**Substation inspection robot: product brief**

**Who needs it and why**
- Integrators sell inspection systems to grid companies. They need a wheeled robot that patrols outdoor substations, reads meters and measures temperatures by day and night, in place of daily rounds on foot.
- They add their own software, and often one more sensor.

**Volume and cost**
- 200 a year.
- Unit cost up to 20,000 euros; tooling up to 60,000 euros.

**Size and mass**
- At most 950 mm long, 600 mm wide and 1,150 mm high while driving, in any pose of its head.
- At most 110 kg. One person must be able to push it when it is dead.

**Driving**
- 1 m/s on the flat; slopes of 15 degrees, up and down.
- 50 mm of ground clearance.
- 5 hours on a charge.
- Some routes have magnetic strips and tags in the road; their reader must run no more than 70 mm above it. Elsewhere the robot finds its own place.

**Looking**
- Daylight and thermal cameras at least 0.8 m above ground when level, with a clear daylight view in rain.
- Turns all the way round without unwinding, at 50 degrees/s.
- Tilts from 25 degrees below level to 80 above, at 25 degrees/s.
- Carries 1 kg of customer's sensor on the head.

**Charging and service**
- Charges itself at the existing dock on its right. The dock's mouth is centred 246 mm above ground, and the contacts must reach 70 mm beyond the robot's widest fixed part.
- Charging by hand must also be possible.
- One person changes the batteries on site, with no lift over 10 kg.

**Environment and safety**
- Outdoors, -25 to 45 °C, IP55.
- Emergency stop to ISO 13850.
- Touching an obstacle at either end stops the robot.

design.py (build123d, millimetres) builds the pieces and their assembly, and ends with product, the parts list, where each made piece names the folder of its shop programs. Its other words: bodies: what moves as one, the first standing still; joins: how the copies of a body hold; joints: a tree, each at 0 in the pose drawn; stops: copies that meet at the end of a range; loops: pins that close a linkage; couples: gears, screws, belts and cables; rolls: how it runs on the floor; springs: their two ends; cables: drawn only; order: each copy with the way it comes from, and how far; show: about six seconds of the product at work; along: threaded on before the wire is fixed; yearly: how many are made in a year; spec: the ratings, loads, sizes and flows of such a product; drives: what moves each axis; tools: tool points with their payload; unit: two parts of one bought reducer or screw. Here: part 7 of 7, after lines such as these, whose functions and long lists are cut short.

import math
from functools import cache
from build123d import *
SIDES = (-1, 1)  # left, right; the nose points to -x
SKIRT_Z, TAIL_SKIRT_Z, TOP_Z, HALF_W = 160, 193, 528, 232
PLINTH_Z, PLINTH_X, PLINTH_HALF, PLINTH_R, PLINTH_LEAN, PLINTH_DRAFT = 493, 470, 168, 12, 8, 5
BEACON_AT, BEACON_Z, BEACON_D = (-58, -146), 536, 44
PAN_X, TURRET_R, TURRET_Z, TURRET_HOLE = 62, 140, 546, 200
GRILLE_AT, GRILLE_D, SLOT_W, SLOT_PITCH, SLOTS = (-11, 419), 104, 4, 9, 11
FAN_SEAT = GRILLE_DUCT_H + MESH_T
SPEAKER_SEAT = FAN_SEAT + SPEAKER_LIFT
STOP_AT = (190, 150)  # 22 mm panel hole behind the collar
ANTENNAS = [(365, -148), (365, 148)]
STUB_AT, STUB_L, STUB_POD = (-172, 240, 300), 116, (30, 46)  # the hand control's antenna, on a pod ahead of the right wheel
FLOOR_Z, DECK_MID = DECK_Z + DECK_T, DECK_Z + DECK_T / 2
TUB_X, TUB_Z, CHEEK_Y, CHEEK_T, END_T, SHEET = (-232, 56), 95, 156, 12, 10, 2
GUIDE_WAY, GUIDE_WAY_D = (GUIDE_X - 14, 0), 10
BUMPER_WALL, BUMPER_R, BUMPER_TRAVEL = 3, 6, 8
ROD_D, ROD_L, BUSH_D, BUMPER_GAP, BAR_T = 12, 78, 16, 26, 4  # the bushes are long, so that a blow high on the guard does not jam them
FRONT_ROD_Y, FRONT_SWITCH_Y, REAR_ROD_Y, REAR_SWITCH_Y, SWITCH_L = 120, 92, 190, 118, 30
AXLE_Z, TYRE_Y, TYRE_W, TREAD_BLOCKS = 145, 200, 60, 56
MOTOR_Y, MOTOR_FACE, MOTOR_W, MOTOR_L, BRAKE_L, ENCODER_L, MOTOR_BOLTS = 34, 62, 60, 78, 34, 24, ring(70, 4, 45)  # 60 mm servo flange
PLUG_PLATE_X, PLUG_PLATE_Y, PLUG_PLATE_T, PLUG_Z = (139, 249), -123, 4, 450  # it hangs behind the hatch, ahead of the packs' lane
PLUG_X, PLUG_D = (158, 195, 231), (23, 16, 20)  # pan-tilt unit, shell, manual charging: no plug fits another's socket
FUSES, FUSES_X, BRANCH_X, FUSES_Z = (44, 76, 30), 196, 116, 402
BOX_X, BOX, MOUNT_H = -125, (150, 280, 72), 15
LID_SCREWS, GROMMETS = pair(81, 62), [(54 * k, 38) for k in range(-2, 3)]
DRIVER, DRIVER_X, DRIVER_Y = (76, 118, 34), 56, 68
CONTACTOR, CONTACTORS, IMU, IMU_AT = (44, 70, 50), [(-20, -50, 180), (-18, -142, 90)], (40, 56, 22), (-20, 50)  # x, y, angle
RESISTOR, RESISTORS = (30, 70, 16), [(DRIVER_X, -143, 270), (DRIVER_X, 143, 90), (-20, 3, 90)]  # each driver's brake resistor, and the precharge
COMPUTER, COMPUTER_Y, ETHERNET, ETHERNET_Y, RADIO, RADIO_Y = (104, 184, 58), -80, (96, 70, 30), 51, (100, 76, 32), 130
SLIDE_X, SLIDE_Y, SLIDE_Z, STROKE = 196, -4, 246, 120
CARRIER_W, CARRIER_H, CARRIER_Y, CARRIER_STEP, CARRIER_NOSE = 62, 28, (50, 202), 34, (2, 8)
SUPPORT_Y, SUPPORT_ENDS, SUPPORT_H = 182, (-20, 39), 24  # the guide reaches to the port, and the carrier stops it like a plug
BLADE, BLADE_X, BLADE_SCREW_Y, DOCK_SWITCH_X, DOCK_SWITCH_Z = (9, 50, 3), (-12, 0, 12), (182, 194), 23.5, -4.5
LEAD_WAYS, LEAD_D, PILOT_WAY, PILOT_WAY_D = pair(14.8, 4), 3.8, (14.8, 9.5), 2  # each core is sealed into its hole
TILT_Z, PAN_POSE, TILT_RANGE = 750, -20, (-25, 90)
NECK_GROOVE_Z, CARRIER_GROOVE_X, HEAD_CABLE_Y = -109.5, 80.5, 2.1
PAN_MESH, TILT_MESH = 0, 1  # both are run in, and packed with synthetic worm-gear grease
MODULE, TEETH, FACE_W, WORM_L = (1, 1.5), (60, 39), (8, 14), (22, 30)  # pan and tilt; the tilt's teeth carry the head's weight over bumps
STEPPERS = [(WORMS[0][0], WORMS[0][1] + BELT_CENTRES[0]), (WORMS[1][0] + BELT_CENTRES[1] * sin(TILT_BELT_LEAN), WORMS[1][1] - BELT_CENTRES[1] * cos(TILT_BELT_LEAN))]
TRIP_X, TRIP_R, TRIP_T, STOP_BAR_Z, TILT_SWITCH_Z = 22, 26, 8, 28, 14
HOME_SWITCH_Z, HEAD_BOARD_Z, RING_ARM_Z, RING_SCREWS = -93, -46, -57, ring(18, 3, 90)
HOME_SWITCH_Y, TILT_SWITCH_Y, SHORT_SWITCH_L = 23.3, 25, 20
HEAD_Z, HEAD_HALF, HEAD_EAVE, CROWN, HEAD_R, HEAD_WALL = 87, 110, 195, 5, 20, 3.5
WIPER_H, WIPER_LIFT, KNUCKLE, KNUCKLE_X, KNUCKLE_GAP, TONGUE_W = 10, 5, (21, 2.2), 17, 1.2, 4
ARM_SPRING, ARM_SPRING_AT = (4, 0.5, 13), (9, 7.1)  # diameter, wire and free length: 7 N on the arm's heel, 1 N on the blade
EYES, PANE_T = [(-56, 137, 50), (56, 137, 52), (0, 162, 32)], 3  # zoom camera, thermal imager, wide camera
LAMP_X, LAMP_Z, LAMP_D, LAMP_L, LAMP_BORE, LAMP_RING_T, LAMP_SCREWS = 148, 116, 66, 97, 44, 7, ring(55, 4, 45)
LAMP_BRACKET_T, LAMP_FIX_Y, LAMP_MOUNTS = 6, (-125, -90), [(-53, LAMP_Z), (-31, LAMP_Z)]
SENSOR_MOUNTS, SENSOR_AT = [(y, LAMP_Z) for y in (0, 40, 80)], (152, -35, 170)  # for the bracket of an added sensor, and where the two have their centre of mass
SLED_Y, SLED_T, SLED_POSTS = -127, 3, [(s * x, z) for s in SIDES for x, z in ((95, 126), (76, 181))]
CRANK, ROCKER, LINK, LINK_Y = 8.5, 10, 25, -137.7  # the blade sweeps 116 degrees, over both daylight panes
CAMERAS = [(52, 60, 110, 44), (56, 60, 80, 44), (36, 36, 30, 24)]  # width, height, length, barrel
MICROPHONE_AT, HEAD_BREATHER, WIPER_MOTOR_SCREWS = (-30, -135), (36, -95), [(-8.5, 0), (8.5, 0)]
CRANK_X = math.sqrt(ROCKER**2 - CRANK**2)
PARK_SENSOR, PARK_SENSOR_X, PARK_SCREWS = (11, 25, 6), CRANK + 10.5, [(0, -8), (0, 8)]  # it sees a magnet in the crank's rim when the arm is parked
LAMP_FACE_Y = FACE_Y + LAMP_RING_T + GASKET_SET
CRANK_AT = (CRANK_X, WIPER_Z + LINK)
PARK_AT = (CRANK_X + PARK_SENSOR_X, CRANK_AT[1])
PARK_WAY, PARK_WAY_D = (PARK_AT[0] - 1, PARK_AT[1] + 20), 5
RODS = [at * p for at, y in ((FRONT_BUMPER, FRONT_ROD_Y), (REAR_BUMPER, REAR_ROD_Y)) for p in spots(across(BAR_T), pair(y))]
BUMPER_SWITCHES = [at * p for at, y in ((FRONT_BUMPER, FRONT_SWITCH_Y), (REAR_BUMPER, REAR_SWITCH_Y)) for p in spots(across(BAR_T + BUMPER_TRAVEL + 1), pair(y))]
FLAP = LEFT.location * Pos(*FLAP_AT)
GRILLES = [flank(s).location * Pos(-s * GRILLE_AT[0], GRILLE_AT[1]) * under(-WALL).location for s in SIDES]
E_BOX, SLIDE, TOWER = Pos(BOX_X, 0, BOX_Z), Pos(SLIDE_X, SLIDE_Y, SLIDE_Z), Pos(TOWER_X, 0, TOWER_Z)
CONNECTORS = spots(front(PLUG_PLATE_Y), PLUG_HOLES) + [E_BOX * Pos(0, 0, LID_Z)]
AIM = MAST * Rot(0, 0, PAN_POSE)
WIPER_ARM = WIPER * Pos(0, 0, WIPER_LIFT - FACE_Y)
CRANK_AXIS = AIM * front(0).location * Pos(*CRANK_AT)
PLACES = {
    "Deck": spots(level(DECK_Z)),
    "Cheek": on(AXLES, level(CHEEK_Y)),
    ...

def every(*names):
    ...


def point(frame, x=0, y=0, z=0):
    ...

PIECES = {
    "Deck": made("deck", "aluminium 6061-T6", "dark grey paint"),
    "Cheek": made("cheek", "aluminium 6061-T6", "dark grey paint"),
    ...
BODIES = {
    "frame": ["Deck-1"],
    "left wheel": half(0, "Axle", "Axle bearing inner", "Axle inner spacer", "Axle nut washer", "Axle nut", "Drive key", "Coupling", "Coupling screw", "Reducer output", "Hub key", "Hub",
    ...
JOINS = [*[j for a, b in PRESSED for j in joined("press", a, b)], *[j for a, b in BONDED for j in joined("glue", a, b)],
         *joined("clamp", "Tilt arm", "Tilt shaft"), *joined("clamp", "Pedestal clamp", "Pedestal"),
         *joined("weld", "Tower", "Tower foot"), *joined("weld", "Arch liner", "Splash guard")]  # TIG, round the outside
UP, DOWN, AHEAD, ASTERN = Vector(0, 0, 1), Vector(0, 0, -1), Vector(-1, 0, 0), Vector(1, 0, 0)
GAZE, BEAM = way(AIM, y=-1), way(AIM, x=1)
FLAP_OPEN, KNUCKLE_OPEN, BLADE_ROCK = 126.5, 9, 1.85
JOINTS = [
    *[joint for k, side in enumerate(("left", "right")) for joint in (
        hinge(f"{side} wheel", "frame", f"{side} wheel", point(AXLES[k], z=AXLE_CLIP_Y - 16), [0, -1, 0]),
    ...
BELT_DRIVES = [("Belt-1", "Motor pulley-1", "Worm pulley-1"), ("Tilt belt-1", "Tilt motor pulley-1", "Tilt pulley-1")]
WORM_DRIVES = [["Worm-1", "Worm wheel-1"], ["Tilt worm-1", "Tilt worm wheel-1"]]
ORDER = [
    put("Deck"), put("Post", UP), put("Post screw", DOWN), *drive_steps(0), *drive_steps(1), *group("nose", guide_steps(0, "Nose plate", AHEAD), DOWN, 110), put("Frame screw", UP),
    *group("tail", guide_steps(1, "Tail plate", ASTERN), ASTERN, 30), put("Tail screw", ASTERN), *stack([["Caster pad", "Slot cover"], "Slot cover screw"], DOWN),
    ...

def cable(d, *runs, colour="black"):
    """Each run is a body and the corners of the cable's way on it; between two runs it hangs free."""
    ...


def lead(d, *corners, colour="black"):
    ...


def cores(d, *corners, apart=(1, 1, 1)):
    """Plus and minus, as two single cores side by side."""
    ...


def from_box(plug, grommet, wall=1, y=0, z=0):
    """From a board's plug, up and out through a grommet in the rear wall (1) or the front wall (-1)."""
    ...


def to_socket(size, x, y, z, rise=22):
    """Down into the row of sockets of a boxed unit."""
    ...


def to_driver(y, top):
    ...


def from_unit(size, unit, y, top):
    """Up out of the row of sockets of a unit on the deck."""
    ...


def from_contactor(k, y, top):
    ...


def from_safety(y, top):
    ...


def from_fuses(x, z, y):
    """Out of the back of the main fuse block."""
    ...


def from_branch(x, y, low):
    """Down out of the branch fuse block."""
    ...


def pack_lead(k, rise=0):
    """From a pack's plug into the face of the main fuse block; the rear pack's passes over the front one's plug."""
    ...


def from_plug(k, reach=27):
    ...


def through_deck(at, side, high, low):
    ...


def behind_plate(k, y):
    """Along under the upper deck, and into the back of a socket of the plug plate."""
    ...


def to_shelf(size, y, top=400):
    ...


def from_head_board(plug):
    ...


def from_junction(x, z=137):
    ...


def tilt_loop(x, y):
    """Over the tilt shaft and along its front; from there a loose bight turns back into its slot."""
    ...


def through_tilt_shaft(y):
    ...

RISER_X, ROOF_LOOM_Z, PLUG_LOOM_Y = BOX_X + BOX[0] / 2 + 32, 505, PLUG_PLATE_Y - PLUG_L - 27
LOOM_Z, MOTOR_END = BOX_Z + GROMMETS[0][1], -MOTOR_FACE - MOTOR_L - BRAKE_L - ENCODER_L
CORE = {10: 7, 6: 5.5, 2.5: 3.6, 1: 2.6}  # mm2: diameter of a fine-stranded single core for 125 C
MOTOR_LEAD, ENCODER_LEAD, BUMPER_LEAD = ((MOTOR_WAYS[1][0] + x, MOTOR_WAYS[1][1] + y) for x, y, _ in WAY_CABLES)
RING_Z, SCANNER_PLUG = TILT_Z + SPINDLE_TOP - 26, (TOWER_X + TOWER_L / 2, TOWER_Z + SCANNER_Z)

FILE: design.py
# Supply and wiring
# 36 V, 50 A: two packs in parallel (40 A fuse each, 6 mm2) > main fuse block behind the hatch. The main switch works the packs' on-off inputs.
# Each pack's BMS counts its charge, and reports that, its current, cell voltages, temperature and trips by CAN. Unplugged, the packs' leads swing forward out of the hatch.
# Drive rail, 36 V 45 A peak: 50 A fuse > two contactors in series > branch fuse block, all in 10 mm2. From there 20 A and 2.5 mm2 to each servo driver, 10 A and 1 mm2 to the power board's switched inlet.
# Returns are as thick as their feeds, and meet on the bars of the fuse blocks.
# Motor rail, 24 V 5 A, from that inlet: charging actuator; pan, tilt and wiper motors (3 A, by three ways of the slip ring).
# Logic rail, 24 V 5 A: 20 A fuse, 2.5 mm2 > power board > scanner; motion board and safety relay (1.6 A with coils and brakes); head board (1.2 A, by two ways). Four ways carry the return, two CAN, four Ethernet.
# 12 V, 5 A, from the power board: computer, network hub, radio.
# Motion board: 12 V 0.5 A for sonars and fan, 5 V 0.5 A for the inertial unit. Head board: 12 V 2 A for cameras and lamps, 5 V for encoders. All three boards are lacquered.
# Charging, 10 A at up to 44 V: the outer dock blades or the manual socket > an ideal diode each, which leaves them dead > 20 A fuse > packs, all in 2.5 mm2.
# Below freezing each pack's BMS bars charging, and the charger feeds the pack's 100 W heater until it is warm.
# The middle blade, on a transistor of the motion board, starts and stops the dock's charger. While the slide goes out, the brakes are off, so that the dock's funnel lines the robot up.
# Drive motors, 7 A and 20 A peak, and their brakes: a servo driver each, by the orange cable; encoders by the green one.
# Above 46 V each driver's chopper puts 140 W into its resistor on the deck, so full or freezing packs need not take what a slope or a stop gives back.
# Pan and tilt motors, 1.5 A, with their encoders: a DRV8825 each on the head board, by one cable each.
# Its inputs are references for the encoders: the home switch sees the home screw, and the tilt switches see the trip ring about 25 degrees before each end.
# Wiper motor: DRV8871; lamps: a transistor each; both on the head board, by the head cable and the junction.
# The park sensor reaches the board's PARKED input the same way; after any stop the crank runs on to its magnet.
# Charging actuator, 0.6 A: DRV8871 on the motion board, limited to 2 A. Dock and retract switches and sonars: its inputs. Beacon: its transistor. Fan: its 12 V.
# CAN, from the computer by the motion board: both packs, servo drivers, guide sensor, inertial unit, and the head board by the pan-tilt plug and the slip ring.
# Cameras and scanner: Ethernet to the hub. Microphone: the zoom camera's input, by the junction. Speaker: the computer's amplifier.
# Stop: both contacts of the stop button go to the safety relay, each by its own lead. Its third input is a loop through the charging socket's break contact and the four bumper switches.
# Any of them opens both contactors, which cuts all six drives, takes both safe-torque-off inputs from each driver, and cuts the brakes' 24 V, so that they fall in without software.
# The relay starts again only if both mirror contacts show open contactors. The second closes first, 15 ohm across the first charge the rail with 3 A at most, and the first follows after 0.5 s.
# The motion board reads the rail's voltage and each part of the loop. It can bridge the bumpers to back away, but neither the stop button nor a charging plug.
# Down a slope of 15 degrees, which the inertial unit sees, the motion board holds the robot to 0.3 m/s.
# Sonars and scanner slow the robot before what they see is in reach. The bumpers are contact detectors: their stroke stops it from 0.05 m/s, the speed at which it reverses.
# Packs, pan-tilt unit, shell, charging socket and front panel each part from the frame at a keyed plug. The power board's battery, socket, dock and switched plugs are each keyed differently. Power cores are drawn singly; ties and the units' own plugs are left off
CABLES = [
    *[run for k in (0, 1) for run in (*cores(CORE[6], *pack_lead(k, -2), apart=(1, 1, 0)), lead(4, *pack_lead(k, 4)))],
    lead(CORE[10], *from_fuses(-16, -8, -80), (60, -80, FUSES_Z - 8), *from_contactor(0, 12, FUSES_Z - 8)[::-1], colour="red"),
    lead(CORE[10], (-32, CONTACTORS[0][1] - CONTACTOR[1] / 2 + 10, 235), (-32, CONTACTORS[1][1] + CONTACTOR[0] / 2, 235), colour="red"),
    lead(CORE[10], *from_contactor(1, -14, 340), *from_branch(-22, 22, 340)[::-1], colour="red"),
    lead(CORE[10], *[(x - s * (FUSES[1] / 2 - 10), PLUG_PLATE_Y - 16, FUSES_Z + 14) for x, s in zip((BRANCH_X, FUSES_X), SIDES)]),
    *cores(CORE[2.5], *from_branch(-12, 9, 322), (70, -132, 322), *to_driver(-DRIVER_Y - 10, 322)),
    *cores(CORE[2.5], *from_branch(-2, 17, 308), (44, -140, 308), (44, 30, 308), *to_driver(DRIVER_Y, 308)),
    *cores(CORE[1], *from_box("switched", 1, z=4)[:-1], (-32, GROMMETS[1][0], LOOM_Z + 4), (-32, GROMMETS[1][0], 355), (-32, -132, 355), *from_branch(10, 9, 355)[::-1]),
    *cores(CORE[2.5], *from_box("battery", 0, y=-2.7, z=2.7), (RISER_X, -80, FUSES_Z + 8), *from_fuses(-4, 8, -80)[::-1]),
    lead(4, *from_unit(RESISTOR, RESISTORS[2], -12, 244), (-8, CONTACTORS[0][1] + CONTACTOR[1] / 2 - 10, 244), colour="red"),
    lead(3, point(CONNECTORS[1], z=-14), (PLUG_X[1], -92, PLUG_Z), *from_fuses(8, 8, -92)[::-1]),
    lead(3, *from_box("packs", 3, y=-4, z=4), (RISER_X, 46, 376), (100, -70, 376), *from_fuses(16, -8, -70)[::-1]),
    *[run for k, s in enumerate(SIDES) for run in (
        lead(5, *from_unit(RESISTOR, RESISTORS[k], s * 16, 272), *to_driver(s * 104, 272), colour="red"),
        lead(4, *from_safety(s * 42, 318), (70, s * 58, 318), (58, s * 58, 284), *to_driver(s * 58, 284), colour="yellow"),
        lead(6, *to_driver(s * MOTOR_LEAD[1], 320)[::-1], *through_deck(MOTOR_LEAD, s, 320, 171), (-170, s * MOTOR_LEAD[1], 184), (-142, s * MOTOR_LEAD[1], 184), (-130, s * MOTOR_LEAD[1], AXLE_Z + MOTOR_W / 2), colour="orange"),
        lead(4, *to_driver(s * ENCODER_LEAD[1], 312)[::-1], *through_deck(ENCODER_LEAD, s, 312, AXLE_Z), (MOTOR_END, s * ENCODER_LEAD[1], AXLE_Z), colour="green"))],
    lead(4, *from_box("safety", 4, y=4, z=3), (RISER_X, 92, 346), *from_safety(28, 346)[::-1], colour="yellow"),
    lead(4, *from_safety(-10, 330), *from_contactor(0, -6, 330)[::-1], colour="yellow"),
    lead(4, *from_safety(-26, 332), (56, -96, 332), (20, -138, 326), *from_contactor(1, 12, 300)[::-1], colour="yellow"),
    lead(3, *from_safety(8, 432), (PLUG_X[1], -66, 432), (PLUG_X[1], -88, PLUG_Z), point(CONNECTORS[1], z=-14), colour="yellow"),
    *cores(CORE[2.5], *from_box("socket", 0, y=2.7, z=-2.7), (RISER_X, -72, PLUG_Z - 4), *behind_plate(2, -72)[1:]),
    lead(3, *from_box("interlock", 4, y=-4, z=4), (RISER_X, 96, 440), *behind_plate(2, -64), colour="yellow"),
    *cores(CORE[2.5], *from_plug(2, 17), (PLUG_X[2], -180, 492), (-70, -180, 490), (-190, -165, 320), point(FLAP, -4, 0, -58), point(FLAP, -4, 0, -38)),
    lead(3, *from_plug(2, 11), (PLUG_X[2], -173, 492), (-70, -173, 490), (-185, -158, 320), point(FLAP, 1, 0, -64), point(FLAP, 1, 0, -38), colour="yellow"),
    lead(3, *to_shelf(RADIO, RADIO_Y + 14, 365)[::-1], (-140, 172, 345), *[(STUB_AT[0], y, STUB_AT[2] - 28) for y in (190, STUB_AT[1])], (*STUB_AT[:2], STUB_AT[2] - 14)),
    # The leads of the slide hang in a bight from the middle of its stroke.
    *[cable(CORE[2.5], ("frame", *from_box("dock", 2, y=-5.5, z=2 * s), (RISER_X, -5 + 2 * s, 338), *run, *[point(SLIDE, x, y, z) for y in (132, CARRIER_Y[0] + STROKE / 2)]),
            ("charger", point(SLIDE, 17 * s, CARRIER_Y[0], hole[1]), *[point(SLIDE, hole[0], y, hole[1]) for y in (140, BLADE_SCREW_Y[0] - 8)]), colour=colour)
      for s, hole, colour, run, (x, z) in zip(SIDES, LEAD_WAYS, ("red", "black"), ([(78, 40, 338), (78, 128, 262)], [(83, 40, 338), (83, 128, 284)]), ((-65, 2), (15, 38)))],
    cable(1.5, ("frame", *from_box("slide", 4, y=3, z=-6), (RISER_X, 169, 252), (140, 169, 284), *[point(SLIDE, 19.5, y, 38) for y in (140, CARRIER_Y[0] + STROKE / 2)]),
          ("charger", *[point(SLIDE, *p) for p in ((19.5, CARRIER_Y[0], PILOT_WAY[1]), *[(PILOT_WAY[0], y, PILOT_WAY[1]) for y in (150, 176)], (0, 176, BLADE[2]))])),
    cable(3, ("frame", *from_box("slide", 4, z=-5), (RISER_X, 165, 253), (140, 165, 284), point(SLIDE, DOCK_SWITCH_X, 140, 38), point(SLIDE, DOCK_SWITCH_X, CARRIER_Y[0] + STROKE / 2, 38)),
          ("charger", *[point(SLIDE, DOCK_SWITCH_X, y, DOCK_SWITCH_Z) for y in (CARRIER_Y[0], CARRIER_Y[1] - SWITCH_L)])),
    cable(2, ("charger", *[point(SLIDE, x, y, z) for x, y, z in (*[(-DOCK_SWITCH_X, v, DOCK_SWITCH_Z) for v in (CARRIER_Y[1] - SWITCH_L, CARRIER_Y[0])], (-DOCK_SWITCH_X, 30, 18), (DOCK_SWITCH_X, 30, 18),
                                                               *[(DOCK_SWITCH_X, v, DOCK_SWITCH_Z + 2.5) for v in (CARRIER_Y[0], CARRIER_Y[1] - SWITCH_L)])])),
    lead(4, *from_box("slide", 2, y=3, z=-5), (84, 3, 253), (84, -74, 253), (140, -74, 253), point(SLIDE, -46, -135, 24), point(SLIDE, -19, -135, 24)),
    lead(3, *from_box("slide", 4, z=5), (RISER_X, 176, 263), (110, 178, 312), point(SLIDE, DOCK_SWITCH_X, SUPPORT_Y, 66), point(PLACES["Retract switch"][0], z=SWITCH_L)),
    lead(3.5, *from_box("motion", None), *from_box("supply", None)[::-1]),
    lead(4, *from_box("computer", 2, y=-2, z=5), (RISER_X, -12, 408), *to_shelf(COMPUTER, -40, 408)),
    *[lead(3, *from_box("network", 2, y=5, z=2 * s), (RISER_X, 14 + 2 * s, 408), (128, 40, 408), *to_shelf(unit, y, 408)) for s, unit, y in ((-1, ETHERNET, 34), (1, RADIO, 150))],
    lead(5, *from_box("head", 2), (RISER_X, 0, PLUG_Z), *behind_plate(0, -45)),
    lead(3, *from_box("pan-tilt", 3, z=5), (RISER_X, 54, PLUG_Z), *behind_plate(0, -38)),
    lead(5, *to_shelf(ETHERNET, 41, PLUG_Z)[::-1], *behind_plate(0, -30)[1:], colour="blue"),
    lead(7, *from_plug(0), (PAN_X, PLUG_LOOM_Y, 435), (PAN_X, 0, 435), (PAN_X, 0, RING_Z)),
    lead(4, *from_box("scanner", 2, y=-2, z=-5), (RISER_X, 80, 465), (150, 80, 465), (SCANNER_PLUG[0], -4, 465), (SCANNER_PLUG[0], -4, SCANNER_PLUG[1])),
    lead(5, *to_shelf(ETHERNET, 55, 458)[::-1], (SCANNER_PLUG[0], 4, 458), (SCANNER_PLUG[0], 4, SCANNER_PLUG[1]), colour="blue"),
    *[lead(4, *to_shelf(ETHERNET, y, 385)[::-1], *to_shelf(unit, v, 385), colour="blue") for y, unit, v in ((48, COMPUTER, -12), (66, RADIO, 112))],
    *[lead(3, *to_shelf(RADIO, RADIO_Y + 5 * s, 430)[::-1], (x, y, 455), (x, y, PLINTH_Z - 14)) for s, (x, y) in zip(SIDES, ANTENNAS)],
    lead(3, *to_shelf(COMPUTER, -60, 420)[::-1], *behind_plate(1, -60)[1:]),
    lead(3, *from_box("link", 3, y=4), (RISER_X, 58, 392), *to_shelf(COMPUTER, -25, 392)),
    lead(3, *from_box("inertial", 3, y=-4)[:-1], *to_socket(IMU, *IMU_AT, FLOOR_Z, 25)),
    lead(3, *from_box("drivers", 3), (RISER_X, 70, 285), *to_driver(84, 285)),
    lead(3, *to_driver(50, 270)[::-1], (45, 0, 270), *to_driver(-50, 270)),
    lead(5, *from_box("stop", 4), (RISER_X, 108, 440), *behind_plate(1, -55), colour="yellow"),
    *[lead(3, *from_box(name, 4, y=-5, z=2 * s), (RISER_X, 100 + 2 * s, 440), *behind_plate(1, -50)) for name, s in zip(("beacon", "fan"), SIDES)],
    *[lead(3, *from_plug(1), (PLUG_X[1], PLUG_LOOM_Y, ROOF_LOOM_Z), *run) for run in (
        [(STOP_AT[0], 100, ROOF_LOOM_Z), (STOP_AT[0], STOP_AT[1] - 11, TOP_Z - 33)],
        [(*BEACON_AT, 498), (*BEACON_AT, BEACON_Z - 22)],
        [(GRILLE_AT[0], -150, ROOF_LOOM_Z), point(GRILLES[0], z=66), point(GRILLES[0], z=SPEAKER_SEAT + 30)],
        [(150, 155, ROOF_LOOM_Z), (GRILLE_AT[0], 155, ROOF_LOOM_Z), point(GRILLES[1], z=60), point(GRILLES[1], z=FAN_SEAT + 25)],
        [(290, -134, 482), (448, -134, 476), *[point(PLACES["Main switch"][0], z=z) for z in (-42, -26)]])],
    lead(4, *from_box("guide", 3, -1, y=-4), (-220, 12, LOOM_Z), *through_deck(GUIDE_WAY, 1, 225, TUB_Z - SHEET)),
    lead(4, *from_box("sonars", None), (BOX_X, 0, LOOM_Z), point(CONNECTORS[3], z=-14)),
    *[lead(3, *from_plug(3, 20), point(at, z=-60), point(at, z=-40)) for at in PLACES["Sonar"]],
    *[run for s, side, ahead, astern in zip(SIDES, ("left", "right"), BUMPER_SWITCHES, BUMPER_SWITCHES[::-1]) for run in (
        lead(3, *from_box(f"front {side}", 4, -1, y=2 * s), *through_deck(BUMPER_LEAD, s, 228, 185), (-205, s * FRONT_SWITCH_Y, 180), point(ahead, z=SWITCH_L + 14), point(ahead, z=SWITCH_L), colour="yellow"),
        lead(3, *from_box(f"rear {side}", 4, y=5 * s, z=-2), (RISER_X, 162 + 2 * s, 230), (140, 162 + 2 * s, 213), (240, 186 + 2 * s, 215), (445, 186 + 2 * s, 215), (469, 160, 230),
             (469, s * REAR_SWITCH_Y, 230), point(astern, z=SWITCH_L + 14), point(astern, z=SWITCH_L), colour="yellow"))],
    cable(3, ("pan", *from_head_board("slip ring"), (-33, 56, -1), (-33, 24, -1), (-6, 22, -18), (-2, 0, -36), (-2, 0, RING_Z - TILT_Z + 40))),
    cable(3, ("pan", *from_head_board("pan"), (-45, 57, -4), (-45, 18, -4), (-45, 18, STEPPERS[0][1] + 19))),
    cable(3, ("pan", *from_head_board("tilt"), (6, 58, -6), (6, 28, -6), (10, 28, -30), (40, 17, -42), (40, 17, STEPPERS[1][1] + 19))),
    cable(2.5, ("pan", *from_head_board("switches"), (-14, 52, 22), (-14, -53, 22), (TRIP_X, -54, TILT_SWITCH_Z), (TRIP_X, -TILT_SWITCH_Y - SHORT_SWITCH_L, TILT_SWITCH_Z))),
    cable(2.5, ("pan", *from_head_board("switches"), (TRIP_X, 54, TILT_SWITCH_Z), (TRIP_X, TILT_SWITCH_Y + SHORT_SWITCH_L, TILT_SWITCH_Z))),
    cable(2.5, ("pan", *from_head_board("switches"), (0, 61, HOME_SWITCH_Z), (0, HOME_SWITCH_Y + SHORT_SWITCH_L, HOME_SWITCH_Z))),
    cable(3.5, ("pan", *from_head_board("head"), (0, 54, 14), (0, 22, 22), *tilt_loop(-44, -24)), through_tilt_shaft(-HEAD_CABLE_Y)),
    cable(3.5, ("pan", (2, 0, RING_Z - TILT_Z + 40), (2, 0, -36), (0, 26, -20), (-8, 26, 12), *tilt_loop(-50, -19)), through_tilt_shaft(HEAD_CABLE_Y), colour="blue"),
    *[cable(4, ("head", *from_junction(0.7 * x - 4, z), (x, 18, z), (x, SLED_Y + SLED_T + camera_size[2], z)), colour="blue") for (x, z, _), camera_size in zip(EYES, CAMERAS)],
    cable(3, ("head", *from_junction(*CRANK_AT), (CRANK_X, SLED_Y + SLED_T + 62, CRANK_AT[1]))),
    cable(2, ("head", *from_junction(*PARK_WAY), *[(PARK_WAY[0], SLED_Y - 5, z) for z in (PARK_WAY[1], PARK_AT[1] + PARK_SENSOR[1] / 2)])),
    cable(2, ("head", *from_junction(-12, 128), (-12, 30, 128), (-12, -20, HEAD_Z + 5.2), (MICROPHONE_AT[0], MICROPHONE_AT[1] + 5, HEAD_Z + 5.2))),
    *[cable(3, ("head", *from_junction(s * 28, 150), (s * 92, 10, 150), *[(s * x, LAMP_FIX_Y[1] + 15, LAMP_Z) for x in (92, LAMP_X)], (s * LAMP_X, LAMP_FACE_Y + 26, LAMP_Z))) for s in SIDES],
]

product = {
    "name": "Wheeled substation inspection robot",
    "yearly": 200,
    "pieces": PIECES,
    "bodies": BODIES,
    "joins": JOINS,
    "joints": JOINTS,
    "stops": [
        {"joint": "front bumper", "at": 0, "between": ["Bumper rod-1", "Bumper bush-1"]},
        {"joint": "front bumper", "at": BUMPER_TRAVEL, "between": ["Front bar-1", "Bumper bush-1"]},
        {"joint": "rear bumper", "at": 0, "between": ["Bumper rod-3", "Bumper bush-3"]},
        {"joint": "rear bumper", "at": BUMPER_TRAVEL, "between": ["Rear bar-1", "Bumper bush-3"]},
        {"joint": "flap", "at": 0, "between": ["Flap-1", "Socket well-1"]},
        {"joint": "flap", "at": FLAP_OPEN, "between": ["Flap-1", "Shell-1"]},
        {"joint": "wiper knuckle", "at": KNUCKLE_OPEN, "between": ["Wiper arm-1", "Wiper hub-1"]},
    ],

    "loops": [{"between": ["link", "wiper"], "at": point(CRANK_AXIS, 0, CRANK - LINK, -LINK_Y - 1), "axis": GAZE}],
    "couples": [
        *[{"follows": f"{side} rotor", "drive": f"{side} wheel", "ratio": 40 * s, "between": [f"Reducer input-{n}", f"Reducer output-{n}"], "unit": True}
          for n, side, s in ((1, "left", 1), (2, "right", -1))],
        *[couple for k, axis, s in ((PAN_MESH, "pan", 1), (TILT_MESH, "tilt", -1)) for couple in (
            {"follows": f"{axis} worm", "drive": axis, "ratio": TEETH[k] * s, "between": WORM_DRIVES[k]},
            {"follows": f"{axis} rotor", "drive": f"{axis} worm", "between": list(BELT_DRIVES[k][1:]), "belt": BELT_DRIVES[k][0]})],
    ],
    "springs": [*[{"copy": copy, "from": ["frame", point(at, z=BUMPER_GAP - 2)], "to": ["front bumper" if k < 2 else "rear bumper", point(at)]}
                  for k, (copy, at) in enumerate(zip(every("Bumper spring"), RODS))],
                {"copy": "Wiper spring-1", "from": ["wiper", point(WIPER_ARM, ARM_SPRING_AT[0], 0, ARM_SPRING_AT[1])], "to": ["wiper arm", point(WIPER_ARM, KNUCKLE_X + KNUCKLE_GAP, 0, ARM_SPRING_AT[1])]}],
    "rolls": {"along": AHEAD, "wheels": [["left wheel", "Tyre-1"], ["right wheel", "Tyre-2"], ["left caster wheel", "Caster tyre-1"], ["right caster wheel", "Caster tyre-2"]]},
    "drives": [
        # 0.64 N m (1.8 peak) x 40 x 0.9. Brakes and drivers slow a wheel with 22 N m at most: 15 degrees of slope need 18, and the casters lift at 29
        *[{"joint": f"{side} wheel", "by": [f"Drive motor-{n}", f"Drive rotor-{n}"], "rated": 23, "peak": 64, "speed": 450, "brake": True} for n, side in ((1, "left"), (2, "right"))],
        # Pan: 0.2 N m at 1200 rpm x 2 x 60 x 0.35; tilt: 0.25 N m at 760 rpm x 62 / 16 x 39 x 0.42; each motor gives 0.45 at rest. The worms lock themselves
        {"joint": "pan", "by": ["Stepper-1", "Stepper rotor-1"], "rated": 8, "peak": 18, "speed": 60},
        {"joint": "tilt", "by": ["Stepper-2", "Stepper rotor-2"], "rated": 15, "peak": 28, "speed": 30},
        {"joint": "wiper crank", "by": ["Wiper motor-1", "Wiper motor shaft-1"], "rated": 0.75, "peak": 1.5, "speed": 240},
        {"joint": "charge", "by": ["Push rod-1", "Push ram-1"], "rated": 150, "peak": 200, "speed": 15},
    ],
    "tools": [{"on": "Camera tube-1", "at": point(AIM, *SENSOR_AT), "payload_kg": 1}],  # an added sensor; the cameras are drawn
    "cables": CABLES,
    "order": ORDER,
    "show": [
        {"move": {"roll": 700, "pan": -70}, "seconds": 1.6},
        {"move": {"pan": -20, "tilt": 45}, "seconds": 1.5},
        {"move": {"pan": 40, "tilt": -20}, "seconds": 2.2},
        {"move": {"pan": 0, "tilt": 0, "wiper crank": 720, "charge": 30}, "seconds": 3},
    ],
    # Head and pan body are sealed. Wheel houses, deck seals, slot covers, cable inserts, release seals and the port seal close the bay, all but the gaps round the dock carrier, with sealant in the seams of the frame; the fan keeps it under filtered air.
    "spec": {"grams": 90000, "size": [836, 520, 960], "volts": 36, "ip": 55, "run_hours": 5},
}
